**Kick-off: tracked tactical robot with arm**

Police search and bomb-disposal teams need a radio-controlled robot that enters a building ahead of them, shows them what is there and moves suspect objects. We are to design a tracked robot with a four-axis arm and a pan and tilt camera mast. We expect to build 40 a year.

**Access**
- Climb and descend stairs with 180 mm risers and 280 mm treads.
- Stay within 600 mm wide and 1,100 mm long with the arm folded, to turn on landings and fit the teams' vans.
- Weigh no more than 28.6 kg (63 lb) with batteries, as two people carry it upstairs.
- Drive at 1.2 m/s or more on the level.

**Handling**
- Lift 3.6 kg at full reach.
- Pick objects off the floor 300 mm ahead of the tracks, and reach 900 mm above the floor.
- Grasp objects up to 120 mm wide.
- Carry 135 N of equipment on the deck.

**Power and safety**
- Run for 2 hours from 25.6 V packs, which suit the teams' chargers. Crews change packs in the field without exposing the electronics.
- After a stop command or a loss of power, tracks and arm must hold still, even on stairs. After a stop command the operator must still have pictures.
- Work in rain, grit and puddles.

**Cost and shop**
- Aim for a works cost of 14,000 euros each.
- We are a small sheet-metal and machining shop with two fitters. The tooling budget pays for one dedicated mould and no more, so spend it where it saves the most labour.

The designer's answer:

**What the stairs and the payload ask**

One step measures 333 mm along its slope, at 33°. I size the drives for 32.7 kg, my estimate from the parts, not for the 28.6 kg allowed. Climbing then takes 321 N × sin 32.7° = 173 N, or 7.5 N m at each 173.5 mm drive circle, before losses. The payload weighs 35 N.

**A fixed raised nose**

Powered flippers would climb higher steps, but they need two more drives, axles and seals on a robot already short of mass. A fixed nose is enough for a 180 mm riser: the idler's axis stands 228 mm up, so a step's edge meets the track below that axis and lifts it. The axles are 609.6 mm apart, nearly two steps, so the robot rests on two edges for most of the climb.

**Two motors that don't fit end to end**

Each track motor is 169 mm long and its gear case 41 mm deep. Two in line need 420 mm, and the hull is 286 mm wide inside. They therefore lie side by side. The left motor sits above its axle; the right one sits ahead and drives through a 31-tooth transfer gear. Both drive the rear wheels, which the track wraps by about 175°, against 45° at the front.

The motors give 253 rpm and 3.7 N m. Through 19 and 32 teeth that is 150 rpm and 6.2 N m steady, with 15 N m at the 14 A limit. Stairs are short-time duty, so thermistors watch the windings. Each motor's brake gives 0.75 N m, which holds 0.75 × 12 × 32/19 = 15.2 N m at the wheel through the 12:1 gearbox and the gears. Stairs with full deck load and payload ask 11.5. A 0.5 N m brake would hold only 10.1, and a 1 N m brake could put 12 N m on a gearbox that bears 11 for a short time; this one puts 9 on it. Each axle runs in two 6902 bearings behind a lip seal. If one wheel takes the robot and its deck load, 456 N at 42.5 mm from the outer bearing bends the 15 mm axle to 58 MPa, and its 303 stainless yields at about 240. The track's pull and drops off a step are still to be added.

**The one mould goes to the track**

Each track has 27 cleats and 42 lugs. Riveting them on would mean over 5,500 pieces a year. I mould them in natural rubber onto a bought two-ply carcass, which carries the pull. Everything else does without a mould: wheel rims, idlers and rollers are turned from acetal, and the two printed covers are PA12.

**A hull that stays shut**

A cast hull would need tooling too. I weld a 3 mm folded tub, two 5 mm sides and a deck frame, all in 5052. The battery packs sit in gasketed boxes outside the hull, inside the track loops, so crews never open the hull. Track tension is set from outside as well: the idler arm slides on slots, pushed by a jack screw, and its bolts run in closed rivet nuts.

**An arm that holds without power**

The links are 342 mm from shoulder to elbow and 435 mm from there to the fingertips.

*Shoulder.* The payload at mid-finger, 733 mm out, asks 25.9 N m. With the arm's own weight I estimate 37. A planetary motor with a brake would hold this, but a one-start worm holds by itself. A 7.5 N m motor, 22 wheel teeth and an assumed efficiency of 0.37 give 61 N m. The 1,680 N on the teeth (37 N m / 22 mm) goes into thrust bearings. The motor hangs under the lid, out of the rain, and drives the worm by chain.

*Elbow.* A gearmotor like the shoulder's is 139 mm long, while the arm plates stand 42 mm apart. A 2,500 N ball-screw actuator with a no-back brake fits between them and works a rocker and two links. Folded, it gives 2,500 × 31.3/67.4 × 19.5 mm = 22.6 N m, and about the same when straight. The payload takes 13.8, which leaves 8.8 for the forearm.

*Wrist.* A 32 mm motor gives 4.5 N m through a 1:1 chain. A payload 60 mm off the axis asks 2.1. Roll is endless, so the gripper's current passes a slip ring. The gripper camera stays on the forearm and needs none.

*Gripper.* One worm drives both fingers. 1.2 N m × 28 × 0.36 gives 6 N m a finger, or 134 N at 45 mm. Holding 3.6 kg at a friction of 0.3 takes 59 N.

Arm plates, links and blocks are 6061, cut from plate or milled. The pins are hardened 420 stainless. The throated worm wheels are bought, because cutting them needs a special hob.

**The mast**

Two standard servos with 2 N m of stall torque pan and tilt a 150 g camera, which asks well under 0.1 N m in tilt. The pan shaft has two 6801 bearings of its own, so sideways knocks don't reach the servo. Pan covers one turn and isn't endless, which saves a second slip ring.

**Stopping, cables and service**

The stop button drops a contactor that feeds every drive, and cuts the brakes' supply. A stop by radio goes through the controller and can't drop the contactor. A way to stop the drives by radio when the controller hangs isn't in the model yet, and must be worked out before release. Controller, radio and cameras are fed ahead of the contactor, so pictures stay on. Four 3 mm cables leave the deck through one bush and are tied to the right arm plate; three of them arch over the elbow.

The hull is welded first. Axle cartridges go in from outside and the drives through the hatch. Battery boxes, rails, wheels and tracks follow, then the electronics tray. Shoulder and mast are built on the lid, which closes with 18 screws. The arm goes on last. Leads to the lid have loops, so it lifts far enough to unplug them.

**Check against the brief**

- *Stairs:* drive torque met without loads, 7.5 N m plus losses against 15. With full deck load and payload it is 491 N × sin 32.7° × 86.75 mm / 2 = 11.5 N m plus losses, to be tested. Both exceed the 6.2 N m steady rating, so long climbs need rests. Tipping over each edge is to be tested.
- *Size:* met, 508 mm wide and 956 mm long.
- *Mass:* missed. The parts add up to about 32.7 kg, 4 kg over, to be confirmed on the scales. Thinner hull sides, wheel discs and roller rails can't save that, as they weigh only about 3.6 kg together. Before release the teams must say whether two people can carry the robot with its packs, 3.1 kg, taken up separately; if not, it must be laid out anew, and lighter.
- *Speed:* met, 1.36 m/s.
- *Lift of 3.6 kg:* met by calculation at shoulder and elbow, with the arm's own weight to be confirmed.
- *Reach:* met. The tips touch the floor 392 mm ahead of the tracks and rise to 1,006 mm.
- *Grasp:* missed for smooth round objects near 120 mm, otherwise to be tested. The tips open to 138 mm, but on a 120 mm object each finger leans out by 26°, so a smooth one may slide forward. At a friction of 0.3 a round one will, as that holds only up to 17°. The fingers need parallel links, so that their faces don't lean, and their pivots, reach and force are then to be worked out anew. The model that follows still lacks these fingers, and it can't be released without them.
- *Deck load:* met for the load alone when spread over the hatch, at about 7 MPa in the 2.5 mm lid, which yields at about 190. The arm's 37 N m bends the same lid, and the two together must still be worked out. A point load is to be tested.
- *Two hours:* to be tested. 379 Wh allows 189 W on average.
- *Pack change:* met, through the outside doors.
- *Holding still:* met by calculation for the tracks, except after a stop by radio while the controller hangs, which still needs its own way to stop the drives. Stairs with full deck load and payload ask 11.5 N m of each track brake, and it holds 15.2. How far the loaded robot runs on when it is stopped on the way down is to be tested. Worms and actuator lock at rest; whether the worms creep when shaken is to be tested. Wrist roll has no brake and relies on its gearbox, so it is to be tested.
- *Pictures after a stop:* met by the separate feed.
- *Rain, grit and puddles:* to be tested.
- *Cost:* not costed, so it stays open until bought parts, material and shop hours are summed against the 14,000 euros. The single mould, laser-cut plate, turned plastics and bought gearmotors serve it.

Two more trade-offs remain. The elbow uses almost the actuator's whole stroke, so its end switches set the range. Wrist and grip have no absolute sensors, so the operator steers them by eye.

design.py (build123d, millimetres) builds the pieces and their assembly, and ends with product, the parts list, where each made piece names the folder of its shop programs. Its other words: bodies: what moves as one, the first standing still; joins: how the copies of a body hold; joints: a tree, each at 0 in the pose drawn; loops: pins that close a linkage; couples: gears, screws, belts and cables; rolls: how it runs on the floor; cables: drawn only; order: each copy with the way it comes from, and how far; show: about six seconds of the product at work; along: threaded on before the wire is fixed; carries: the load of its use; yearly: how many are made in a year; spec: the ratings, loads, sizes and flows of such a product; drives: what moves each axis; tools: tool points with their payload. Part 1 of 5:

FILE: design.py
"""Tracked tactical robot with a four-axis arm and a pan and tilt camera mast."""
import functools
import math

from build123d import *


X, Y, Z = Vector(1, 0, 0), Vector(0, 1, 0), Vector(0, 0, 1)
CUT = Mode.SUBTRACT

# ---------------------------------------------------------------- screws and fits
PITCH = {2: 0.4, 2.5: 0.45, 3: 0.5, 4: 0.7, 5: 0.8, 6: 1.0}  # ISO 261 coarse
CLEAR = {2: 2.4, 2.5: 2.9, 3: 3.4, 4: 4.5, 5: 5.5, 6: 6.6}  # ISO 273 medium
LEAD_IN = 0.4  # chamfer on seats, spigots and shaft ends
AXLE_SEAT, WRIST_SEAT, TAIL_SEAT, PAN_SEAT = 27.98, 36.98, 18.98, 20.98  # N7 seats of 6902, 6805, 6800 and 6801
WORM_SEAT, GRIP_SEAT, SHOULDER_MOTOR_SEAT, WRIST_MOTOR_SEAT = 26.5, 12.05, 15.99, 12.99  # the worm's bushes, F6-12M, and M7 seats of 688 and 686
IDLER_SEAT = 20.94  # 6801 in acetal
TRANSFER_PIN_SEAT = 9.97  # press fit of a 10 mm dowel in aluminium
SQUARE, SQUARE_PLAY = 10, 0.1  # drive squares of axles and shoulder shaft, each with its four flats milled from one zero
CHAIN_PITCH, CHAIN_ROLLER, CHAIN_PLATE = 6.35, 3.3, 6  # ISO 606 04C

# ---------------------------------------------------------------- hull
HULL_FRONT, HULL_REAR, HULL_HALF = -362, 345, 148
HULL_FLOOR, HULL_TOP = 68, 171.5
TUB_T, SIDE_T, FRAME_T, LID_T, HULL_EDGE_R = 3, 5, 5, 2.5, 3
GASKET_T, GASKET_W, REBATE, REBATE_W = 3, 6, 2, 7  # the lid squeezes the foam by a third
SIDE_POCKETS, SIDE_POCKET_TOP, SIDE_SKIN = [(-270, -138, 77), (-86, 114, 92), (166, 196, 77)], 159, 2.5  # from x, to x, from z
TUB_NOSE_R, TUB_BEND_R, TUB_SLOPE = 12, 4, 27
INSIDE, FRAME_Z = HULL_HALF - SIDE_T, HULL_TOP - FRAME_T
LID_Z, DECK = HULL_TOP, HULL_TOP + LID_T
HATCH_X, HATCH_HALF = (-292, 310), 122
LID_X, LID_HALF, LID_PITCH = (-317, 343), 142, 105
LID_SCREWS = [(-252 + k * LID_PITCH, y) for y in (-133, 133) for k in range(6)] + [(x, y) for x in (-305, 324) for y in (-88, 0, 88)]
NOSE_SCREWS = [(y, z) for y in (-121, 121) for z in (92, 154)]
HANDLE_HALF, HANDLE_OUT, HANDLE_T, HANDLE_Z, HANDLE_SCREW = 73, 40, 12, 112, 60
PANEL_Z, STOP_Y, SWITCH_Y, JACK_Y = 141, 124, 96, 76  # rear wall controls
RESISTOR, RESISTOR_AT, RESISTOR_FLANGE = (98, 47, 24), (-225, -80), 3  # the floor is the brake resistor's heat sink
RESISTOR_SCREWS = [(x, y) for x in (-36, 36) for y in (-18.5, 18.5)]

# ---------------------------------------------------------------- running gear
WHEELBASE, WHEEL_D = 609.6, 171.5
TRACK_Y, TRACK_W, BELT_T, TRACK_SAG_R = 203, 102, 6, 13500
CARCASS_T, CARCASS_HOLE = 2, 30  # the belt's two plies, bare on the inside as on conveyor belting
CARCASS_OUT = CARCASS_T / 2
CLEATS, CLEAT_H, CLEAT_W, CLEAT_SWEEP, CLEAT_START = 27, 7, 12, 33, 1
CLEAT_DRAFT = 9
LUGS, LUG_H, LUG_FOOT, LUG_TIP = 42, 9, (12, 16), (3, 5)
STUD_D, STUD_DEEP, CLEAT_STUDS, LUG_STUDS = 4, 0.6, (-43, -22, 0, 22, 43), (-6, 6)
AXLE_Z = CLEAT_H + BELT_T + WHEEL_D / 2
WHEEL_IN, INNER_DISC_T, DISC_T, RIM_W, RIM_BORE = 27, 4, 5, 48, 155.5  # WHEEL_IN: from the hull's side
WHEEL_OUT = WHEEL_IN + INNER_DISC_T + RIM_W + DISC_T
DISC_HOLE_D, DISC_HOLE_R, RIM_SCREWS, RIM_SCREW_R, WINDOW_W, WINDOW_L = 39, 56, 11, 81, 17, 20
RIM_RING_W = (RIM_W - WINDOW_L) / 2
AXLE_D, CARTRIDGE_D, FLANGE_D, FLANGE_T, FLANGE_R = 15, 34, 54, 7.5, 22  # the flange's screws stop short of the gear cases
CARTRIDGE_Z, OUTER_BEARING_Z = (-20, 23), 9
# Both motors drive rear wheels and lie side by side: the left one (-1) above its axle, the right one (1) ahead of it, through a transfer gear
GEAR_M, GEAR_TEETH, TRANSFER_TEETH, PINION_TEETH, GEAR_W, GEAR_BACKLASH = 1.25, 32, 31, 19, 13, 0.12
TRANSFER_X, TRANSFER_PIN, TRANSFER_SEAT = GEAR_M * (GEAR_TEETH + TRANSFER_TEETH) / 2, (10, 45), 13.98  # N7 seat of an HK1012
CASE_REACH = {-1: GEAR_M * (GEAR_TEETH + PINION_TEETH) / 2, 1: TRANSFER_X + GEAR_M * (TRANSFER_TEETH + PINION_TEETH) / 2}  # from axle to motor
CASE_LEAN, CASE_R, CASE_HALF, CASE_H, CASE_WALL = {-1: 55, 1: 8}, 24.5, 27.5, 41, 6  # the cases clear floor and seams by 3
CASE_SCREWS = {s: [(22, -23.5), (reach + 23.6, -22), (reach + 23.6, 22), (22, 23.5)] for s, reach in CASE_REACH.items()}
CASE_DOWELS = {s: [(reach + 8, -23.7), (reach + 8, 23.7)] for s, reach in CASE_REACH.items()}
IDLER_X, IDLER_Z, IDLER_D, IDLER_W, IDLER_SHAFT_D = -493, 228, 92, 50, 12
IDLER_IN = TRACK_Y - IDLER_W / 2 - HULL_HALF
IDLER_ARM_T, IDLER_ARM_L, IDLER_ARM_HALF, IDLER_ARM_SLOPE = 12, 196, (20, 46), 30
IDLER_BOLTS, IDLER_SLOT, RIVET_NUT_HOLE, RIVET_NUT_HEAD = [(168, 0), (183, -22), (183, 22)], 8, 9, 10  # the slots tension the track
JACK_BLOCK, JACK_AT, JACK_SCREWS = (14, 34, 10), (209, 26), [(0, -12), (0, 12)]  # its screw pushes on the idler arm's root
ROLLER_D, ROLLER_W, ROLLER_PITCH, ROLLERS, RAIL_X = 32, 13, 46.5, 9, 10
ROLLER_Z = CLEAT_H + BELT_T + ROLLER_D / 2
ROLLER_XS = [(k - (ROLLERS - 1) / 2) * ROLLER_PITCH for k in range(ROLLERS)]
RAIL_W, RAIL_Z, RAIL_SKIN = 32, (23.5, 50), 2
RAIL_SCREWS, RAIL_SPARES = [s * k * ROLLER_PITCH for s in (-1, 1) for k in (1, 2)], (-155, -120, 120, 155)
BRACKET_L, BRACKET_W, BRACKET_H, BRACKET_T, BRACKET_SCREWS, BRACKET_SCREW_Z = 206, 70, 40, 3, (-85, 0, 85), 80

# ---------------------------------------------------------------- battery compartments
BAY_X, BAY_Z, BAY_L, BAY_W, BAY_H, BAY_T, BAY_R, BAY_GAP = 14, 93, 302, 62.2, 67, 1.5, 1.5, 0.4
BAY_SCREWS, BAY_CABLE = [(x, z) for x in (-130, 112) for z in (15, 52)], (136, 50)
DOOR_GASKET_W, DOOR_Y = 4, BAY_W + GASKET_T - 1  # the latches squeeze the foam by a third
DOOR_T, HINGE_L, HINGE_T, HINGE_AT = 3, 240, 1, (DOOR_Y + 0.5, -2.3)
HINGE_RIVETS, DOOR_RIVET_Z, FLOOR_RIVET_Y = [k * 51 for k in range(-2, 3)], 9, 54
LATCH_XS, LATCH_PIVOT, LATCH_RIVETS, KEEPER_Z, KEEPER_RIVETS = (-92, 92), (45, 73), (22, 29), 58, (-13, 13)
PACK_X, PACK, PAD, PAD_SQUEEZE = -146, (258, 56.7, 57), (200, 30, 4), 1  # the shut door squeezes the pack between two pads

# ---------------------------------------------------------------- shoulder
SHOULDER_X, SHOULDER_Z = -222, 229
WORM_M, WORM_D, WORM_HALF, WORM_FLOAT = 2, 22, 13, 0.2
WORM_WHEEL_TEETH, WORM_WHEEL_W, WORM_WHEEL_HUB, WORM_WHEEL_SQUARE, WORM_WHEEL_SEAT_D = 22, 16, 9, 16, 22
WORM_Z = SHOULDER_Z - (WORM_D + WORM_M * WORM_WHEEL_TEETH) / 2
BASE_X, BASE_HALF, BASE_T = (-286, -72), 40, 6
BASE_TOP = DECK + BASE_T
BASE_SCREWS = [(x, y) for x in (-270, -201, -81) for y in (-33, 33)]
BASE_POCKET_SCREWS, TIE_MOUNTS = [(x, y) for x in (-176, -124) for y in (-19, 19)], [(-182, -48, DECK), (-141, 15, DECK + BASE_T / 2)]
CHAIN_X, CHAIN_SLOT, ARM_CABLE = -264, (11, 36), (-100, 12)
BLOCK_HALF_L, BLOCK_HALF, BLOCK_TOP, BLOCK_POCKET, SHOULDER_BEARING_Y = 29, 20.5, 248, 10, 11.5
BLOCK_SCREWS, COVER_SCREW_Y, CAP_SCREWS = [(x, y) for x in (-21, 17) for y in (-16, 16)], 17, [(22, -14.5), (22, 14.5)]
OUTBOARD_X, OUTBOARD_T, OUTBOARD_HALF, OUTBOARD_TOP, OUTBOARD_SCREWS = -277, 5, 20, 215, (-13, 0, 13)
SHOULDER_LINKS, SPROCKET_TEETH = 28, 12
SHOULDER_MOTOR_X, SHOULDER_MOTOR_Z = -246, WORM_Z - (SHOULDER_LINKS - SPROCKET_TEETH) / 2 * CHAIN_PITCH
BACKING_T, MOTOR_BRACKET_T, MOTOR_BRACKET_HALF, MOTOR_BRACKET_LOW, MOTOR_BRACKET_SCREW = 6, 8, 29, -19, 22
CUP_HALF, CUP_DEEP, CUP_WALL, CUP_SCREWS = 21, 19, 2.5, [(-24.5, -5), (24.5, -5)]
SHIM_T, DRAIN_D, DRAIN_BORE, DRAIN_HOLE = 0.5, 8, 5, 12
BACKING_Z = LID_Z - BACKING_T

# ---------------------------------------------------------------- upper arm and elbow; points are (x, z) from the shoulder
KNEE, ELBOW, ACTUATOR_FOOT = Vector(101, 262), Vector(99, 327), Vector(28.5, 52.5)
PLATE_Y, PLATE_T, PLATE_HALF, PLATE_TOP_HALF, PLATE_POCKET = 21, 12, 17, 14.5, 7.5
PLATE_RIBS, PLATE_RIB_T, PLATE_EDGE = [72 + k * 54.5 for k in range(4)], 4, 3.5
ROCKER_T, ROCKER_LINK, ROCKER_LUG = 10, Vector(57, 36), Vector(52, 9)  # from the knee
ROCKER_ROD = Vector(36.5, -8)
ROCKER_RELIEF_D, ROCKER_RELIEF_AT = 20, (20.5, -20.5)  # room for the clevis's throat as the arm folds
LINK_T, LINK_W, LINK_Y, LINK_BOW, PIN_D = 6, 13, 10.5, 2.5, 8
CROSS_PIN_D, CROSS_PIN_SOCKET = 10, 3  # the knee's and the actuator's pins sit in both plates
FOREARM_DROOP = 6.7

# ---------------------------------------------------------------- forearm; z runs from the elbow to the fingers, y up, x to the near side
ELBOW_FACE, ELBOW_HALF, ELBOW_HUB_HALF, ELBOW_CRANK = 28, 10, 13, Vector(-21, 36)
TUBE_D, TUBE_WALL, TUBE_Z, TUBE_SCREWS = 19, 2, (11, 112), (19, 88)
STRUT_D, STRUT_Y, STRUT_Z, STRUT_SCREW = 13, 36.5, (10, 193), 21
SLEEVE_D, SLEEVE_WALL, SLEEVE_START = 16, 1.4, 105
HOUSING_Z, HOUSING_D, SOCKET_D, CARRIER_Z, CARRIER_T = (80, 140, 162), 44, 28, 143, 8
POST_R, POST_ANGLES, WRIST_POST_D = 19, (15, 295, 228), 5  # the posts clear the chain by 1.2
CLAMP_RING_Z, CLAMP_RING_T = 124, 12
BARREL_Z, BARREL_D, BARREL_BORE, BARREL_SCREW_Z = (175, 262), 38, 35, 256
CLAMP_Z, CLAMP_T, CLAMP_R = 181, 12, 24
COLLAR_D, COLLAR_END, RETAINER_T, RETAINER_R = 52, 280, 3, 22
NOSE_D, NOSE_END, NOSE_SCREW_R = 34, 315, 14
SPINDLE_START, SPINDLE_BORE, DOG_D = 158, 5.5, 2.5
WRIST_LINKS, WRIST_CHAIN_Z, WRIST_MOTOR_ANGLE, WRIST_MOTOR_Z, MOUNT_T, MOUNT_D = 26, 167.2, 135, 153, 8, 38
WRIST_SLACK = 0.1  # off the chain's centre distance, which one milled piece holds
WRIST_MOTOR_AT = Vector((WRIST_LINKS - SPROCKET_TEETH) / 2 * CHAIN_PITCH - WRIST_SLACK, 0).rotate(Axis.Z, WRIST_MOTOR_ANGLE)
BOOM_X, BOOM_Y, BOOM_T, BOOM_END, BOOM_SCREWS, BOOM_CAMERA_Z, BOOM_TIES = (-25, -11), 38, 5, 291, (-21.5, -14.5), 285, (200, 250)

# ---------------------------------------------------------------- gripper
GRIP_WORM_D, GRIP_WORM_HALF, GRIP_WORM_PHASE, GRIP_WHEEL_TEETH, GRIP_WHEEL_W = 12, 9, math.pi / 4, 28, 8  # module 1
FINGER_X, FINGER_Z = (GRIP_WORM_D + GRIP_WHEEL_TEETH) / 2, 341
BACK_T, BACK_HALF, GRIP_HALF, GRIP_Y, GRIP_END, GRIP_FLOOR, GRIP_LID_T = 5, 34, 38, (-16.5, 8.5), 365, -10.7, 4
GRIP_START = NOSE_END + BACK_T
BACK_SCREWS, GRIP_LID_SCREWS = [(x, y) for x in (-30, 30) for y in (-11.5, 3.5)], [(x, z) for x in (-10.8, 10.8) for z in (324, 360.5)]
FINGER_L, FINGER_T, FINGER_Y, FINGER_SHAFT_D, WHEEL_PIN_Y = 94, 12, 13, 10, -7.3
FINGER_HOLES = [(29, 6.5, 11), (41, 7.5, 9), (52, 7, 7.5), (61, 6, 6), (69, 5, 5)]
FINGER_PINCH = (-10.5, 5)  # seat of the screw that shuts the finger's slit

# ---------------------------------------------------------------- mast; heights from the deck
MAST_X, MAST_Y, FOOT_T, FOOT_SCREWS = 178, -106, 10, [(x, y) for x in (-26, 26) for y in (0, 22)]
POST_D, POST_BORE, POST_TOP, POST_SCREWS = 40, 28, 121, [(x, y) for x in (-7, 7) for y in (-15.5, 15.5)]
BOX_HALF, BOX_Y, BOX_TOP, BOX_CAP_T, BOX_SCREWS = 21, (-41, 36), 181, 4, [(x, y) for x in (-18, 18) for y in (-25, -2.5, 20)]
POST_FOOT_D, MAST_CABLE_D, POST_CABLE_Z, BOX_CABLE_Z = 46, 9, 22, POST_TOP + 10
SERVO_EARS, SERVO_TOP = [(x, y) for x in (-34.85, 14.65) for y in (-5, 5)], 15.4  # standard servo
SPLINE_TEETH, SPLINE_D, SPLINE_ROOT = 25, 5.9, 5.4  # a standard servo's output
PAN_SERVO_Z, PAN_FLANGE_R = 158.5, 9.5
YOKE_Z, YOKE_T, YOKE_X, YOKE_HALF, YOKE_ARM_T, YOKE_ARM_W, YOKE_SCREWS = 190, 8, (-23, 35), 40, 5, 18, (-4.5, 4.5)
TILT_LINKS, TILT_TEETH, TILT_SERVO_X, TILT_SERVO_Y, TILT_SERVO_UP, TILT_CHAIN_Y = 30, 16, 16, -14, 12, -35
SERVO_POST = (8, 10, TILT_SERVO_UP + 10)
RING_R, RING_L, CAMERA_D, CAMERA_BACK = 30, 28, 46, 33

# ---------------------------------------------------------------- deck fittings and electronics
FRONT_CAMERA, STAND_T, STAND_HALF, BULLET_D = (-335, 206), 16, 22, 24
REAR_CAMERA = (300, -12)
REST_X, REST_HALF, REST_H, REST_AF, REST_WEB_H = -2, 28, 43, 14, 22
WHIP, WHIP_BASE_D, TWIN, TWIN_BASE_D, TWIN_GAP, AERIAL_BASE_T = (156, 97), 30, (53, -78), 42, 14, 4
GAUGE, MAST_PLUG, CAMERA_HOLES = (-12, -90), (200, -50), [(-93, -46), (258, REAR_CAMERA[1])]
TRAY_X, TRAY_L, TRAY_HALF, TRAY_T, COVER_L, COVER_T, COVER_H = 40, 280, 100, 4, 250, 1.5, 60
TRAY_Z, TRAY_SCREWS = HULL_FLOOR + TUB_T + TRAY_T, [(x, y) for x in (-115, 115) for y in (-90, 90)]
BOARD, BOARD_CORNER, BOARD_AT, BOARD_LIFT = (130, 84, 1.6), 2, (-68, 42), 7
BOARD_HOLES = [(x, y) for x in (-60, 0, 60) for y in (-37, 37)]
BOARD_PLUGS = {"Supply": (57, 8), "Shoulder": (-42, 35), "Elbow": (-15, 35), "Wrist": (14, 35), "Grip": (40, 35),
               "Radio": (-44, -35), "Video": (-26, -35), "Gauge": (-10, -35), "Tracks": (14, -35), "Mast": (36, -35), "Logic": (57, -27)}
MODULES = {  # length, width, height, place on the tray, sockets
    "Track driver": (76, 70, 26, (75, 42), ("resistor", "commands", "supply", "brake supply", "right motor", "right brake", "left motor", "left brake")),
    "Contactor": (40, 40, 30, (108, -24), ("fuse block", "in", "driver", "brake supply", "coil")),
    "Pack combiner": (50, 36, 16, (82, -74), ("control", "right", "left", "out", "charge")),
    "Fuse block": (80, 36, 20, (-4, -74), ("left in", "right in", "arm board", "rail in", "servos", "control out", "left out", "right out", "control in")),
    "Servo converter": (40, 24, 14, (10, -28), ("mast", "signals", "supply")),
    "Receiver": (48, 26, 14, (-92, -20), ("front aerial", "rear aerial", "board")),
    "Video transmitter": (54, 36, 16, (-92, -62), ("front", "mast", "rear", "aerial", "boom", "board"))}


# ================================================================ features that many pieces share
def polar(r, angle):
    return Vector(r, 0).rotate(Axis.Z, angle)


def ring_of(r, count, start=0):
    return [tuple(polar(r, start + k * 360 / count))[:2] for k in range(count)]


def heading(v):
    return math.degrees(math.atan2(v.Y, v.X))


def level(points, z):
    return [(x, y, z) for x, y in points]


def facing(point, way):
    """A place at point whose z runs along way."""
    return Location(Plane(origin=point, z_dir=way))


def rod(d, z0, z1, at=(0, 0), mode=Mode.ADD):
    with Locations((*at, (z0 + z1) / 2)):
        Cylinder(d / 2, z1 - z0, mode=mode)


def slab(xs, ys, zs, mode=Mode.ADD):
    with Locations((sum(xs) / 2, sum(ys) / 2, sum(zs) / 2)):
        Box(abs(xs[1] - xs[0]), abs(ys[1] - ys[0]), abs(zs[1] - zs[0]), mode=mode)


def drill(points, way, d, depth, mode=CUT):
    with Locations(*[facing(Vector(p) + way * depth / 2, way) for p in points]):
        Cylinder(d / 2, depth, mode=mode)


def funnel(points, way, mouth, d):
    """A 90 degree countersink from mouth down to d."""
    with Locations(*[facing(Vector(p) + way * (mouth - d) / 4, way) for p in points]):
        Cone(mouth / 2, d / 2, (mouth - d) / 2, mode=CUT)


def seat(points, way, d, depth):
    drill(points, way, d, depth)
    funnel(points, way, d + 2 * LEAD_IN, d)


def tap(points, way, m, depth):
    """A blind thread, drilled three pitches deeper."""
    drill(points, way, m, depth)
    drill(points, way, round(m - PITCH[m], 1), depth + 3 * PITCH[m])


def countersink(points, way, m, depth):
    drill(points, way, CLEAR[m], depth)
    funnel(points, way, 2.24 * m, CLEAR[m])  # ISO 10642


def outline(points, plane=Plane.XY):
    """A polygon; a third number rounds that corner."""
    points = [tuple(p) for p in points]
    area = sum(a[0] * b[1] - a[1] * b[0] for a, b in zip(points, points[1:] + points[:1]))
    with BuildSketch(plane) as sketch:
        Polygon(*[p[:2] for p in points[::1 if area > 0 else -1]], align=None)
        for p in points:
            if len(p) > 2 and p[2]:
                fillet(sketch.vertices().sort_by_distance((p[0], p[1], 0))[0], p[2])
    return sketch.sketch


def rounded(xs, ys, r, plane=Plane.XY):
    return outline([(xs[0], ys[0], r), (xs[1], ys[0], r), (xs[1], ys[1], r), (xs[0], ys[1], r)], plane)


def wrapped(circles):
    """The outline round circles (x, y, r), given anticlockwise."""
    touch = []
    for (x0, y0, r0), (x1, y1, r1) in zip(circles, circles[1:] + circles[:1]):
        span = Vector(x1 - x0, y1 - y0)
        touch.append(heading(span) - math.degrees(math.acos((r0 - r1) / span.length)))
    with BuildSketch() as sketch:
        with BuildLine():
            for k, (x, y, r) in enumerate(circles):
                nx, ny, nr = circles[(k + 1) % len(circles)]
                CenterArc((x, y), r, touch[k - 1], (touch[k] - touch[k - 1]) % 360)
                Line(Vector(x, y) + polar(r, touch[k]), Vector(nx, ny) + polar(nr, touch[k]))
        make_face()
    return sketch.sketch


def turned(start, outside, inside=None, edge=LEAD_IN):
    """Half section of a round piece: steps (diameter, up to z) from start, with every outer corner chamfered."""
    def side(steps):
        return [p for (d, z), z0 in zip(steps, [start] + [z for _, z in steps]) for p in (Vector(d / 2, z0), Vector(d / 2, z))]
    corners = side(outside) + side(inside or [(0, outside[-1][1])])[::-1]
    points = []
    for a, b, c in zip(corners[-1:] + corners, corners, corners[1:] + corners[:1]):
        size = min(edge, (b - a).length / 3, (c - b).length / 3)
        if b.X > 0 and size > 0.15 and (b - a).cross(c - b).Z > 0:
            points += [b + (a - b).normalized() * round(size, 1), b + (c - b).normalized() * round(size, 1)]
        else:
            points.append(b)
    return outline(points, Plane.XZ)


def square_end(z0, z1, size=SQUARE):
    """Mills a length of a shaft to a drive square."""
    with Locations(*[Rot(0, 0, k * 90) * Pos(size - SQUARE_PLAY / 2, 0, (z0 + z1) / 2) for k in range(4)]):
        Box(size, 2 * size, z1 - z0, mode=CUT)


def tooth_half(module, teeth, backlash, r):
    """Half the angle that a 20 degree involute tooth takes at radius r."""
    pitch_r, pressure = module * teeth / 2, math.radians(20)
    a = math.acos(min(pitch_r * math.cos(pressure) / r, 1))
    return math.degrees((math.pi * module / 2 - backlash) / (2 * pitch_r) + math.tan(pressure) - pressure - math.tan(a) + a)


def involute(module, teeth):
    """20 degree teeth, one of them on +x."""
    pitch_r, half = module * teeth / 2, functools.partial(tooth_half, module, teeth, GEAR_BACKLASH)
    base, root, tip = pitch_r * math.cos(math.radians(20)), pitch_r - 1.25 * module, pitch_r + module
    low = max(base, root + 0.3 * module)
    radii, foot = (low, (low + tip) / 2, tip), half(low) + math.degrees(0.2 * module / root)
    with BuildLine() as tooth:
        for s in (-1, 1):
            ThreePointArc(*[polar(r, s * half(r)) for r in radii])
            Line(polar(low, s * half(low)), polar(root, s * foot))
        ThreePointArc(*[polar(tip, s * half(tip)) for s in (-1, 0, 1)])
        Line(polar(root, foot), polar(root, 360 / teeth - foot))
    return Face(Wire([edge.rotate(Axis.Z, k * 360 / teeth) for k in range(teeth) for edge in tooth.edges()]))


def throated_rim(module, teeth, width, worm_d, turn):
    """A worm wheel's right-hand teeth about z = 0, one of them at turn; the flanks that wrap the worm are drawn as arcs."""
    pitch_r = module * teeth / 2
    flank = [polar(r, 180 / teeth - tooth_half(module, teeth, 0.1 * module, r)) for r in (pitch_r - 0.65 * module, pitch_r + 0.2 * module, pitch_r + 1.3 * module)]
    with BuildPart() as gap:
        with BuildSketch():
            with BuildLine():
                ThreePointArc(*flank)
                Polyline(flank[0], (pitch_r - 1.25 * module, flank[0].Y), (pitch_r - 1.25 * module, 0))
                Line(flank[2], (flank[2].X, 0))
                mirror(about=Plane.XZ)
            make_face()
        revolve(axis=Axis((pitch_r + worm_d, 0, 0), Y))
    with BuildPart() as ring:
        Cylinder(pitch_r + 1.25 * module, width)
        Torus(pitch_r + worm_d / 2, worm_d / 2 - module, mode=CUT)
        with PolarLocations(0, teeth, turn + 180 / teeth):
            add(gap.part.rotate(Axis.X, -math.degrees(math.atan(module / worm_d))), mode=CUT)
    return ring.part


def worm_blank(module, worm_d, half):
    """Half section of a worm's thread; its ends are chamfered to the root, so that the thread runs out blunt."""
    root, tip = worm_d / 2 - 1.25 * module, worm_d / 2 + module
    return outline([(0, -half), (root - 0.1, -half), (tip, 2 * module - half), (tip, half - 2 * module), (root - 0.1, half), (0, half)], Plane.XZ)


def worm_groove(module, worm_d, middle, turns):
    """One-start right-hand groove, a solid a turn; on +x it passes z = middle."""
    lead, root, top, slope = math.pi * module, worm_d / 2 - 1.25 * module, worm_d / 2 + module + 0.3, math.tan(math.radians(20))
    half = lambda r: lead / 4 + 0.03 + (r - worm_d / 2) * slope
    section = outline([(root, -half(root)), (top, -half(top)), (top, half(top)), (root, half(root))], Plane.XZ).face()
    one = Solid.sweep(section, Wire([Edge.make_helix(lead, lead, worm_d / 2)]), is_frenet=True)
    return [one.moved(Pos(0, 0, middle + k * lead)) for k in range(-turns, turns)]


def servo_spline():
    return [tuple(polar((SPLINE_ROOT if k % 2 else SPLINE_D) / 2, k * 180 / SPLINE_TEETH))[:2] for k in range(2 * SPLINE_TEETH)]


def sprocket_r(teeth):
    return CHAIN_PITCH / 2 / math.sin(math.pi / teeth)


def chain_layout(n1, n2, links):
    """Centre distance and pins of a closed chain; the first sprocket is at the origin, the second on +x."""
    r1, r2, span = sprocket_r(n1), sprocket_r(n2), links * CHAIN_PITCH / 2
    for _ in range(20):
        a = math.asin((r1 - r2) / span)
        span = (links - n1 * (0.5 + a / math.pi) - n2 * (0.5 - a / math.pi)) * CHAIN_PITCH / 2 / math.cos(a)
    run, wrap, a = span * math.cos(a) / CHAIN_PITCH, n2 * (0.5 - a / math.pi), math.degrees(a)
    far = Vector(span, 0)

    def pin(s):
        if s < run - 1e-6:
            return polar(r1, 90 - a) + polar(s * CHAIN_PITCH, -a)
        if s < run + wrap:
            return far + polar(r2, 90 - a - (s - run) * 360 / n2)
        if s < 2 * run + wrap:
            return far + polar(r2, a - 90) - polar((s - run - wrap) * CHAIN_PITCH, a)
        return polar(r1, a - 90 - (s - 2 * run - wrap) * 360 / n1)
    return span, [pin(s) for s in range(links)]


TILT_SPAN, TILT_PINS = chain_layout(SPROCKET_TEETH, TILT_TEETH, TILT_LINKS)
TILT_SERVO_Z = YOKE_Z + YOKE_T + TILT_SERVO_UP
TILT_Z = TILT_SERVO_Z + math.sqrt(TILT_SPAN ** 2 - TILT_SERVO_X ** 2)
TILT_LEAN = heading(Vector(-TILT_SERVO_X, TILT_Z - TILT_SERVO_Z))
TILT_PHASE = TILT_LEAN + heading(max(TILT_PINS, key=lambda p: p.X) - Vector(TILT_SPAN, 0))
LINK_TOP = ELBOW + polar(ELBOW_CRANK.X, 180 + FOREARM_DROOP) + polar(ELBOW_CRANK.Y, 90 + FOREARM_DROOP)
LINK_SPAN, ACTUATOR_SPAN = LINK_TOP - KNEE - ROCKER_LINK, KNEE + ROCKER_ROD - ACTUATOR_FOOT


def track_runs():
    """The track's inner face, clockwise from the idler's top: (length, start, normal's angle, curvature) of each arc and straight."""
    idler, rear, front = Vector(IDLER_X, IDLER_Z), Vector(WHEELBASE / 2, AXLE_Z), Vector(-WHEELBASE / 2, AXLE_Z)
    r, big, span = IDLER_D / 2, WHEEL_D / 2, rear - idler
    a, b = TRACK_SAG_R + r, TRACK_SAG_R + big
    leave = heading(span) + math.degrees(math.acos((a * a + span.length ** 2 - b * b) / (2 * a * span.length)))
    meet = heading(idler + polar(a, leave) - rear)
    nose = heading(idler - front) + math.degrees(math.acos((big - r) / (idler - front).length)) - 360
    arc = lambda centre, radius, a0, a1: (radius * math.radians(a0 - a1), centre + polar(radius, a0), a0, 1 / radius)
    return [(TRACK_SAG_R * math.radians(meet - leave), idler + polar(r, leave), leave, -1 / TRACK_SAG_R), arc(rear, big, meet, -90),
            (WHEELBASE, rear + polar(big, -90), -90, 0), arc(front, big, -90, nose),
            ((idler + polar(r - big, nose) - front).length, front + polar(big, nose), nose, 0), arc(idler, r, nose, leave - 360)]


TRACK_RUNS = track_runs()
TRACK_L = sum(run[0] for run in TRACK_RUNS)


def track_point(s, out=0):
    """The point s along the track and out from its inner face, and the angle of its normal."""
    s %= TRACK_L
    for length, start, normal, bend in TRACK_RUNS:
        if s <= length + 1e-6:
            angle = normal - math.degrees(s * bend)
            on = start + (polar(1 / bend, angle) - polar(1 / bend, normal) if bend else polar(s, normal - 90))
            return on + polar(out, angle), angle
        s -= length


def along_carcass(share):
    """How far along the inner face a share of the carcass's length ends: what is evenly spaced so stays so as the belt bends."""
    left, s = share * (TRACK_L + 2 * math.pi * CARCASS_OUT), 0
    for length, _, _, bend in TRACK_RUNS:
        stretch = 1 + CARCASS_OUT * bend
        if left <= length * stretch:
            return s + left / stretch
        left, s = left - length * stretch, s + length


CLEAT_MIDDLES = [k * TRACK_L / CLEATS + CLEAT_START for k in range(CLEATS)]
LUG_MIDDLES = [along_carcass(k / LUGS) for k in range(LUGS)]
LUG_PLACES = [track_point(s) for s in LUG_MIDDLES]


def wheel_angle(x, spokes):
    """The turn nearest to spokes at which the wheel at x has its windows on the lugs."""
    centre = Vector(x, AXLE_Z)
    lugs = [angle for point, angle in LUG_PLACES if (point - centre).length < WHEEL_D / 2 + 0.01]
    turns = [lugs[len(lugs) // 2] + (k + 0.5) * 360 / RIM_SCREWS for k in range(RIM_SCREWS)]
    return min(turns, key=lambda a: abs((a - spokes + 60) % 120 - 60))


# ================================================================ hull
def hull_section(inset):
    front, rear, floor, slope = HULL_FRONT + inset, HULL_REAR - inset, HULL_FLOOR + inset, TUB_SLOPE - inset * (2 - math.sqrt(2))
    bend = TUB_BEND_R + TUB_T - inset
    return [(front, FRAME_Z), (front, floor, TUB_NOSE_R + TUB_T - inset), (rear - slope, floor, bend), (rear, floor + slope, bend), (rear, FRAME_Z)]


def make_hull_tub():
    with BuildPart() as tub:
        extrude(outline(hull_section(0), Plane.XZ), INSIDE, both=True)
        extrude(outline(hull_section(TUB_T), Plane.XZ), INSIDE, both=True, mode=CUT)
        drill([(HULL_FRONT, y, z) for y, z in NOSE_SCREWS], X, 3, TUB_T)  # accessory threads
        drill([(TRAY_X + x, y, HULL_FLOOR) for x, y in TRAY_SCREWS], Z, CLEAR[4], TUB_T)
        drill(level(shifted(RESISTOR_SCREWS, RESISTOR_AT), HULL_FLOOR), Z, 4, TUB_T)
        drill([(CHAIN_X, 0, HULL_FLOOR)], Z, DRAIN_HOLE, TUB_T)
        drill([(HULL_REAR, s * HANDLE_SCREW, HANDLE_Z) for s in (-1, 1)], -X, CLEAR[6], TUB_T)
        for y, d in ((STOP_Y, 16.2), (SWITCH_Y, 12.2), (JACK_Y, 12.2)):  # IEC 60947-5-1 stop button, switch, charge jack
            drill([(HULL_REAR, y, PANEL_Z)], -X, d, TUB_T)
    return tub.part


def swung(points, about, angle):
    return [tuple(Vector(about) + Vector(p).rotate(Axis.Z, angle))[:2] for p in points]


def hull_side(s):
    """The side at y = s x HULL_HALF, lying flat with the robot's x along x and its z along y."""
    outer, inward = (0, Z) if s > 0 else (SIDE_T, -Z)
    on_case = lambda points: swung(points, (WHEELBASE / 2, AXLE_Z), 180 - CASE_LEAN[s])
    on_idler_arm = lambda points: swung(points, (IDLER_X, IDLER_Z), -IDLER_ARM_SLOPE)
    with BuildPart() as side:
        extrude(outline(hull_section(0)), SIDE_T)
        fillet(side.edges().filter_by_position(Axis.Z, outer, outer).sort_by(Axis.Y)[:-1], HULL_EDGE_R)
        for x0, x1, low in SIDE_POCKETS:  # on the inner face
            extrude(rounded((x0, x1), (low, SIDE_POCKET_TOP), 8, Plane.XY.offset(SIDE_SKIN if s > 0 else 0)), SIDE_T - SIDE_SKIN, mode=CUT)
        holes = lambda points, d: drill(level(points, 0), Z, d, SIDE_T)
        for x in (-WHEELBASE / 2, WHEELBASE / 2):
            holes([(x, AXLE_Z)], CARTRIDGE_D)
            holes([(x + a, AXLE_Z + b) for a, b in ring_of(FLANGE_R, 4, 45)], 4)
        holes(on_case(CASE_SCREWS[s]), CLEAR[4])  # gear case
        holes(on_case(CASE_DOWELS[s]), 3)
        if s > 0:
            holes(on_case([(TRANSFER_X, 0)]), TRANSFER_PIN[0])
        holes(on_idler_arm(IDLER_BOLTS), RIVET_NUT_HOLE)
        funnel(level(on_idler_arm(IDLER_BOLTS), outer), inward, RIVET_NUT_HEAD + 0.2, RIVET_NUT_HOLE)
        holes(on_idler_arm(shifted(JACK_SCREWS, JACK_AT)), 5)
        holes([(RAIL_X + x, BRACKET_SCREW_Z) for x in BRACKET_SCREWS], 5)
        holes([(BAY_X + s * x, BAY_Z + z) for x, z in BAY_SCREWS], 4)
        holes([(BAY_X + s * BAY_CABLE[0], BAY_Z + BAY_CABLE[1])], 16.2)  # the pack plug's M16 bush
    return side.part


def make_left_side():
    return hull_side(-1)


def make_right_side():
    return hull_side(1)


def hatch(out, plane=Plane.XY):
    return rounded((HATCH_X[0] - out, HATCH_X[1] + out), (-HATCH_HALF - out, HATCH_HALF + out), 10 + out, plane)


def make_deck_frame():
    with BuildPart() as frame:
        extrude(rounded((HULL_FRONT, HULL_REAR), (-HULL_HALF, HULL_HALF), HULL_EDGE_R + 0.2), FRAME_T)
        fillet(frame.edges().group_by(Axis.Z)[-1], HULL_EDGE_R)
        extrude(hatch(0), FRAME_T, mode=CUT)
        extrude(hatch(REBATE_W, Plane.XY.offset(FRAME_T - REBATE)), REBATE, mode=CUT)
        drill(level(LID_SCREWS, 0), Z, 4, FRAME_T)
        drill([(FRONT_CAMERA[0], y, 0) for y in (-9, 9)], Z, CLEAR[4], FRAME_T)
    return frame.part


def make_lid_gasket():
    with BuildPart() as gasket:  # at its free thickness
        extrude(hatch(GASKET_W), GASKET_T)
        extrude(hatch(0), GASKET_T, mode=CUT)
    return gasket.part


def shifted(points, by):
    return [(x + by[0], y + by[1]) for x, y in points]


def aerial_screws(d):
    return ring_of(d / 2 - 4.5, 4)


GAUGE_SCREWS, REST_SCREWS, REAR_CAMERA_SCREWS = [(0, -20), (0, 20)], [(0, -REST_HALF), (0, REST_HALF)], [(0, -9), (0, 9)]


def chain_slot():
    return rounded((CHAIN_X - CHAIN_SLOT[0] / 2, CHAIN_X + CHAIN_SLOT[0] / 2), (-CHAIN_SLOT[1] / 2, CHAIN_SLOT[1] / 2), 3.5)


def make_lid():
    with BuildPart() as lid:
        extrude(rounded(LID_X, (-LID_HALF, LID_HALF), 10), LID_T)
        extrude(chain_slot(), LID_T, mode=CUT)
        holes = lambda points, d: drill(level(points, 0), Z, d, LID_T)
        holes(LID_SCREWS + BASE_SCREWS + shifted(FOOT_SCREWS, (MAST_X, MAST_Y)) + shifted(REAR_CAMERA_SCREWS, REAR_CAMERA), CLEAR[4])
        holes(shifted(REST_SCREWS, (REST_X, 0)), CLEAR[5])
        holes(shifted(aerial_screws(WHIP_BASE_D), WHIP) + shifted(aerial_screws(TWIN_BASE_D), TWIN) + shifted(GAUGE_SCREWS, GAUGE), CLEAR[3])
        holes([ARM_CABLE], 16)
        holes(BASE_POCKET_SCREWS, 3)
        holes([MAST_PLUG], 16.2)  # the connector's M16 bush
        holes([WHIP, *shifted([(-TWIN_GAP / 2, 0), (TWIN_GAP / 2, 0)], TWIN)], 8)
        holes([GAUGE, *CAMERA_HOLES], 6)
    return lid.part


def make_handle():
    with BuildPart() as handle:
        out, half = HANDLE_OUT, HANDLE_HALF
        extrude(outline([(0, -half), (18, -half, 4), (out, 33 - half, 4), (out, half - 33, 4), (18, half, 4), (0, half), (0, half - 25), (18, half - 25, 4),
                         (out - 13, half - 34, 4), (out - 13, 34 - half, 4), (18, 25 - half, 4), (0, 25 - half)]), HANDLE_T)
        tap([(0, s * HANDLE_SCREW, HANDLE_T / 2) for s in (-1, 1)], X, 6, 11)
    return handle.part


# ================================================================ axles and track drives; z = 0 is the hull's outer face
def make_axle_housing():
    with BuildPart() as housing:
        z0, z1 = CARTRIDGE_Z
        revolve(turned(z0, [(CARTRIDGE_D - 0.04, 0), (FLANGE_D, FLANGE_T), (CARTRIDGE_D, z1)], [(AXLE_SEAT, z0 + 7), (24, OUTER_BEARING_Z), (AXLE_SEAT, z1)]))
        drill(level(ring_of(FLANGE_R, 4, 45), FLANGE_T), -Z, CLEAR[4], FLANGE_T)
    return housing.part


AXLE_ENDS = (CARTRIDGE_Z[0] - GEAR_W + 0.3, WHEEL_OUT - 0.3)


def make_axle():
    with BuildPart() as axle:
        inner, outer, (z0, z1) = CARTRIDGE_Z[0] + 0.3, WHEEL_OUT - DISC_T, AXLE_ENDS
        revolve(turned(z0, [(13.6, inner), (AXLE_D, OUTER_BEARING_Z + 7), (18, WHEEL_IN - 0.3), (AXLE_D - 0.04, outer), (13.6, z1)]))
        square_end(z0, inner)
        square_end(outer, z1)
        tap([(0, 0, z0)], Z, 6, 12)
        tap([(0, 0, z1)], -Z, 6, 12)
    return axle.part


def spacer(d, bore, length):
    with BuildPart() as ring:
        revolve(turned(0, [(d, length)], [(bore, length)], 0.3))
    return ring.part


def make_axle_spacer():
    return spacer(19, 15.1, OUTER_BEARING_Z - CARTRIDGE_Z[0] - 7)


def make_axle_collar():
    return spacer(19, 13.7, GEAR_W)  # takes the gear's place on a free axle


def make_end_washer():
    return spacer(17, CLEAR[6], 2)


def make_axle_gear():
    with BuildPart() as gear:
        extrude(involute(GEAR_M, GEAR_TEETH), GEAR_W - 1, dir=Z)
        rod(19, 0, GEAR_W)
        slab((-SQUARE / 2, SQUARE / 2), (-SQUARE / 2, SQUARE / 2), (0, GEAR_W), CUT)
    return gear.part


PINION_HUB, PINION_Z = 7, SIDE_T + CASE_H + CARTRIDGE_Z[0] - GEAR_W + 0.5


def make_pinion():
    with BuildPart() as pinion:
        extrude(involute(GEAR_M, PINION_TEETH), GEAR_W, dir=Z)
        rod(20, -PINION_HUB, 0)
        rod(12, -PINION_HUB, GEAR_W, mode=CUT)
        slab((0, 7.8), (-2, 2), (-PINION_HUB, GEAR_W), CUT)  # DIN 6885 keyway
    return pinion.part


def make_transfer_gear():
    with BuildPart() as gear:
        extrude(involute(GEAR_M, TRANSFER_TEETH), GEAR_W - 0.2, dir=Z)
        seat([Z * (GEAR_W - 0.2)], -Z, TRANSFER_SEAT, GEAR_W)
    return gear.part


def gear_case(s):
    reach, cavity = CASE_REACH[s], Plane.XY.offset(CASE_WALL)
    with BuildPart() as case:  # x runs from the axle to the motor
        extrude(wrapped([(0, 0, CASE_R)] + [(x, y, CASE_HALF - abs(y)) for x, y in CASE_SCREWS[s]]), CASE_H)
        extrude(rounded((0, reach + 21), (-20.2, 20.2), 6.5, cavity), CASE_H, mode=CUT)
        rod(2 * CASE_R - 5, CASE_WALL, CASE_H, mode=CUT)
        if s > 0:  # room and seat for the transfer gear
            extrude(rounded((28, reach + 3), (3 - CASE_HALF, CASE_HALF - 3), 6.5, cavity), CASE_H, mode=CUT)
            seat([(TRANSFER_X, 0, CASE_WALL)], -Z, TRANSFER_PIN_SEAT, CASE_WALL)
        rod(22, 0, CASE_WALL, (reach, 0), CUT)
        countersink(level(shifted(ring_of(20, 4, 45), (reach, 0)), CASE_WALL), -Z, 5, CASE_WALL)
        tap(level(CASE_SCREWS[s], CASE_H), -Z, 4, 12.5)
        drill(level(CASE_DOWELS[s], CASE_H), -Z, 3, 8)
        drill(level(CASE_DOWELS[s], CASE_H), -Z, 2.8, 9.5)
    return case.part


def make_gear_case():
    return gear_case(-1)


def make_long_gear_case():
    return gear_case(1)


# ================================================================ wheels, idlers, rollers and tracks
def disc_blank():
    with BuildSketch() as disc:
        Circle(WHEEL_D / 2)
        with PolarLocations(DISC_HOLE_R, 6):
            Circle(DISC_HOLE_D / 2, mode=CUT)
        with BuildSketch(mode=CUT) as kidneys:
            Circle(30)
            Circle(17, mode=CUT)
            with PolarLocations(20, 3, 60):
                Rectangle(40, 17, mode=CUT)
            fillet(kidneys.vertices(), 3)
    return disc.sketch


def make_outer_disc():
    with BuildPart() as disc:
        extrude(disc_blank(), DISC_T)
        slab((-SQUARE / 2, SQUARE / 2), (-SQUARE / 2, SQUARE / 2), (0, DISC_T), CUT)
        drill(level(ring_of(RIM_SCREW_R, RIM_SCREWS), DISC_T), -Z, CLEAR[3], DISC_T)
        drill(level(ring_of(RIM_SCREW_R, RIM_SCREWS), DISC_T), -Z, 6, 3)
    return disc.part


def make_inner_disc():
    with BuildPart() as disc:
        extrude(disc_blank(), INNER_DISC_T)
        rod(AXLE_D, 0, INNER_DISC_T, mode=CUT)
        drill(level(ring_of(RIM_SCREW_R, RIM_SCREWS), 0), Z, 3, INNER_DISC_T)
    return disc.part


def rim(width, notch):
    with BuildPart() as ring:
        revolve(turned(0, [(WHEEL_D, width)], [(RIM_BORE, width)], 0))
        if notch:
            with Locations((0, 0, width - notch / 2)):
                with PolarLocations(RIM_SCREW_R, RIM_SCREWS, 180 / RIM_SCREWS):
                    Box(20, WINDOW_W, notch, mode=CUT)
        drill(level(ring_of(RIM_SCREW_R, RIM_SCREWS), 0), Z, CLEAR[3], width)
    return ring.part


def make_drive_rim():
    return rim(RIM_W - RIM_RING_W, WINDOW_L)  # its notches take the track's lugs


def make_rim_ring():
    return rim(RIM_RING_W, 0)


def make_idler_arm():
    with BuildPart() as arm:
        nose, root = IDLER_ARM_HALF
        extrude(wrapped([(0, 0, nose), (IDLER_ARM_L - 8, 8 - root, 8), (IDLER_ARM_L - 8, root - 8, 8)]), IDLER_ARM_T)
        edge = lambda x: nose - 4 + (root - nose) * x / (IDLER_ARM_L - 8)
        for x0, x1 in ((20, 62), (66, 110), (114, 154)):
            for s in (-1, 1):
                extrude(outline([(x0, 2 * s, 4.5), (x1, 2 * s, 4.5), (x1, s * edge(x1), 4.5), (x0, s * edge(x0), 4.5)], Plane.XY.offset(3)), IDLER_ARM_T, mode=CUT)
        seat([(0, 0, IDLER_ARM_T)], -Z, IDLER_SHAFT_D, IDLER_ARM_T)
        with BuildSketch():
            with Locations(*IDLER_BOLTS):
                SlotCenterToCenter(IDLER_SLOT, CLEAR[6])
        extrude(amount=IDLER_ARM_T, mode=CUT)
    return arm.part


def make_jack_block():
    length, width, height = JACK_BLOCK
    with BuildPart() as block:
        slab((-length / 2, length / 2), (-width / 2, width / 2), (0, height))
        drill(level(JACK_SCREWS, 0), Z, CLEAR[5], height)
        drill([(-length / 2, 0, height / 2)], X, 5, length)
    return block.part


def make_idler_shaft():
    with BuildPart() as shaft:  # hollow only under its collars
        start, end = -11, IDLER_IN + IDLER_W + 12
        revolve(turned(start, [(IDLER_SHAFT_D - 0.02, IDLER_ARM_T), (14.8, IDLER_IN), (IDLER_SHAFT_D, end)], [(7, start + 10), (0, end - 10), (7, end)]))
    return shaft.part


def make_idler():
    with BuildPart() as idler:
        flank = (IDLER_W - WINDOW_L) / 2
        revolve(turned(0, [(IDLER_D, flank), (IDLER_D - 2 * LUG_H - 3, IDLER_W - flank), (IDLER_D, IDLER_W)], [(IDLER_SEAT, 5), (18, IDLER_W - 5), (IDLER_SEAT, IDLER_W)]))
        drill(level(ring_of(23.5, 3, 60), 0), Z, 17, IDLER_W)
        drill(level(ring_of(26, 3), 0), Z, 6.5, IDLER_W)
    return idler.part


def make_roller():
    with BuildPart() as roller:
        revolve(turned(0, [(ROLLER_D, ROLLER_W)], [(6.1, 9.5), (18, ROLLER_W)], 0.8))
    return roller.part

def make_roller_rail():
    with BuildPart() as rail:  # its origin lies on the middle roller's axis
        low, top, step = RAIL_Z[0] - ROLLER_Z, RAIL_Z[1] - ROLLER_Z, ROLLER_XS[-1] - 16
        end = ROLLER_XS[-1] - low  # the ends are round about the last rollers' axes, so the lugs clear them however the belt bends
        extrude(outline([(-end, low, -low), (end, low, -low), (end, 7), (step, 7, 5.2), (step, top), (-step, top), (-step, 7, 5.2), (-end, 7)], Plane.XZ), RAIL_W / 2, both=True)
        for x in ROLLER_XS[:-1]:  # lightening pockets
            span = (max(x + 5.5, 2.5 - step), min(x + ROLLER_PITCH - 5.5, step - 2.5))
            extrude(rounded(span, (2.5 - RAIL_W / 2, RAIL_W / 2 - 2.5), 5.2, Plane.XY.offset(low)), top - low - RAIL_SKIN, mode=CUT)
        for s in (-1, 1):
            tap([(x, s * RAIL_W / 2, 0) for x in ROLLER_XS], -s * Y, 5, 10.5)
        tap([(x, 0, top) for x in RAIL_SCREWS], -Z, 5, 10.5)
        drill([(x, 0, top) for x in RAIL_SPARES], -Z, 4, RAIL_SKIN)  # accessory threads
    return rail.part


def make_rail_bracket():
    with BuildPart() as bracket:  # angle 70 x 40 x 3
        slab((-BRACKET_L / 2, BRACKET_L / 2), (0, BRACKET_W), (0, BRACKET_T))
        slab((-BRACKET_L / 2, BRACKET_L / 2), (0, BRACKET_T), (0, BRACKET_H))
        drill([(x, TRACK_Y - HULL_HALF, 0) for x in RAIL_SCREWS], Z, CLEAR[5], BRACKET_T)
        drill([(x, 0, BRACKET_SCREW_Z - RAIL_Z[1]) for x in BRACKET_SCREWS], Y, CLEAR[5], BRACKET_T)
    return bracket.part


def track_face(out):
    """All that lies inside the line out from the track's inner face."""
    with BuildSketch() as face:
        with BuildLine():
            s = 0
            for length, _, _, bend in TRACK_RUNS:
                a, b, c = [track_point(s + f * length, out)[0] for f in (0, 0.5, 1)]
                ThreePointArc(a, b, c) if bend else Line(a, c)
                s += length
        make_face()
    return face.sketch


def across_track(point, angle):
    """A plane on the track with x along it and z outward."""
    return Plane(origin=point, x_dir=polar(1, angle - 90), z_dir=polar(1, angle))


@functools.cache
def track_cleats():
    def chevron(plane, out):
        flank, tip, half = CLEAT_W / 2 + (BELT_T + CLEAT_H / 2 - out) * math.tan(math.radians(CLEAT_DRAFT)), CLEAT_SWEEP / 2, TRACK_W / 2
        return outline([(-tip - flank, 0), (tip - flank, -half), (tip + flank, -half), (flank - tip, 0), (tip + flank, half), (tip - flank, half)], plane.offset(out))
    with BuildPart() as cleats:
        for middle in CLEAT_MIDDLES:
            loft([chevron(across_track(*track_point(middle)), out) for out in (0, BELT_T + CLEAT_H + 1)], ruled=True)
        extrude(track_face(BELT_T + CLEAT_H), TRACK_W, both=True, mode=Mode.INTERSECT)
        extrude(track_face(BELT_T / 2), TRACK_W, both=True, mode=CUT)
    return cleats.part


@functools.cache
def track_lugs():
    with BuildPart() as lug:
        with BuildSketch(Plane.XY.offset(1)):
            Rectangle(*LUG_FOOT)
        with BuildSketch(Plane.XY.offset(-LUG_H)):
            Rectangle(*LUG_TIP)
        loft(ruled=True)
    return [lug.part.solid().moved(across_track(*place).location) for place in LUG_PLACES]


def track_studs():
    studs, top = [], BELT_T + CLEAT_H
    for middle in CLEAT_MIDDLES:
        plane = across_track(*track_point(middle))
        for z in CLEAT_STUDS:
            s, ahead = middle, CLEAT_SWEEP * (2 * abs(z) / TRACK_W - 0.5)
            for _ in range(6):
                s += 0.8 * (ahead - plane.to_local_coords(track_point(s, top)[0]).X)
            studs.append((s, top, z))
    between_cleats = [s for s in LUG_MIDDLES if min(abs(s - middle + CLEAT_SWEEP / 2 - 4) for middle in CLEAT_MIDDLES) > CLEAT_W]
    studs += [(s, BELT_T, z) for s in between_cleats if s > 0 for z in LUG_STUDS]
    return [Pos(0, 0, z) * across_track(*track_point(s, out)).location for s, out, z in studs]


@functools.cache
def make_track_carcass():
    with BuildPart() as carcass:  # it carries the belt's pull; each lug's root fills a hole in it and bears on that hole's edge
        extrude(track_face(CARCASS_T), TRACK_W / 2, both=True)
        extrude(track_face(0), TRACK_W / 2, both=True, mode=CUT)
        with Locations(*[across_track(*place).location for place in LUG_PLACES]):
            Cylinder(CARCASS_HOLE / 2, 2 * BELT_T, mode=CUT)
    return carcass.part


def make_track():
    with BuildPart() as track:
        extrude(track_face(BELT_T), TRACK_W / 2, both=True)
        extrude(track_face(0), TRACK_W / 2, both=True, mode=CUT)
        add([*track_cleats().solids(), *track_lugs()])
        with Locations(*track_studs()):
            Cylinder(STUD_D / 2, 2 * STUD_DEEP, mode=CUT)
        add(make_track_carcass(), mode=CUT)
    return track.part


# ================================================================ battery compartments; y = 0 is the hull's outer face
def make_battery_box():
    with BuildPart() as box:  # its corner seams and bend reliefs are welded shut; the beads are left off
        half, bend = BAY_L / 2, BAY_R + BAY_T
        channel = lambda a, b, t: [(a + t, BAY_W), (a + t, t, bend - t), (b - t, t, bend - t), (b - t, BAY_W)]
        lying = Plane(origin=(0, 0, 0), x_dir=Z, z_dir=-X)
        extrude(outline(channel(0, BAY_H, 0), lying) - outline(channel(0, BAY_H, BAY_T), lying), half - bend - 1, both=True)  # back, floor and roof
        extrude(outline(channel(-half, half, 0), Plane.XY.offset(bend + 1)) - outline(channel(-half, half, BAY_T), Plane.XY.offset(bend + 1)), BAY_H - 2 * bend - 2, dir=Z)  # ends
        for z in (0, BAY_H - BAY_T):
            slab((-half, half), (bend + 1, BAY_W), (z, z + BAY_T))
        for s in (-1, 1):
            slab((s * half, s * (half - BAY_T)), (bend + 1, BAY_W), (BAY_T + BAY_GAP, BAY_H - BAY_T - BAY_GAP))
        drill([(x, 0, z) for x, z in BAY_SCREWS], Y, CLEAR[4], BAY_T)
        drill([(BAY_CABLE[0], 0, BAY_CABLE[1])], Y, 16.2, BAY_T)
        drill([(x, FLOOR_RIVET_Y, 0) for x in HINGE_RIVETS], Z, 3.1, BAY_T)
        drill([(x, y, BAY_H) for x in LATCH_XS for y in LATCH_RIVETS], -Z, 3.1, BAY_T)
    return box.part


def make_battery_door():
    with BuildPart() as door:
        extrude(rounded((-BAY_L / 2, BAY_L / 2), (0, BAY_H), 1), DOOR_T)
        extrude(rounded((-HINGE_L / 2 - 0.2, HINGE_L / 2 + 0.2), (-5, 18.5), 3.2, Plane.XY.offset(DOOR_T - HINGE_T)), HINGE_T, mode=CUT)  # the hinge lies flush under the gasket
        drill(level([(x, DOOR_RIVET_Z) for x in HINGE_RIVETS] + [(x + k, KEEPER_Z) for x in LATCH_XS for k in KEEPER_RIVETS], 0), Z, 3.1, DOOR_T)
    return door.part


def make_door_gasket():
    with BuildPart() as gasket:  # at its free thickness
        half, rim_w = BAY_L / 2, DOOR_GASKET_W
        extrude(rounded((-half, half), (0, BAY_H), 1), GASKET_T)
        extrude(rounded((rim_w - half, half - rim_w), (rim_w, BAY_H - rim_w), 1), GASKET_T, mode=CUT)
    return gasket.part


def make_battery_pad():
    with BuildPart() as pad:
        extrude(rounded((-PAD[0] / 2, PAD[0] / 2), (-PAD[1] / 2, PAD[1] / 2), 3), PAD[2])
    return pad.part
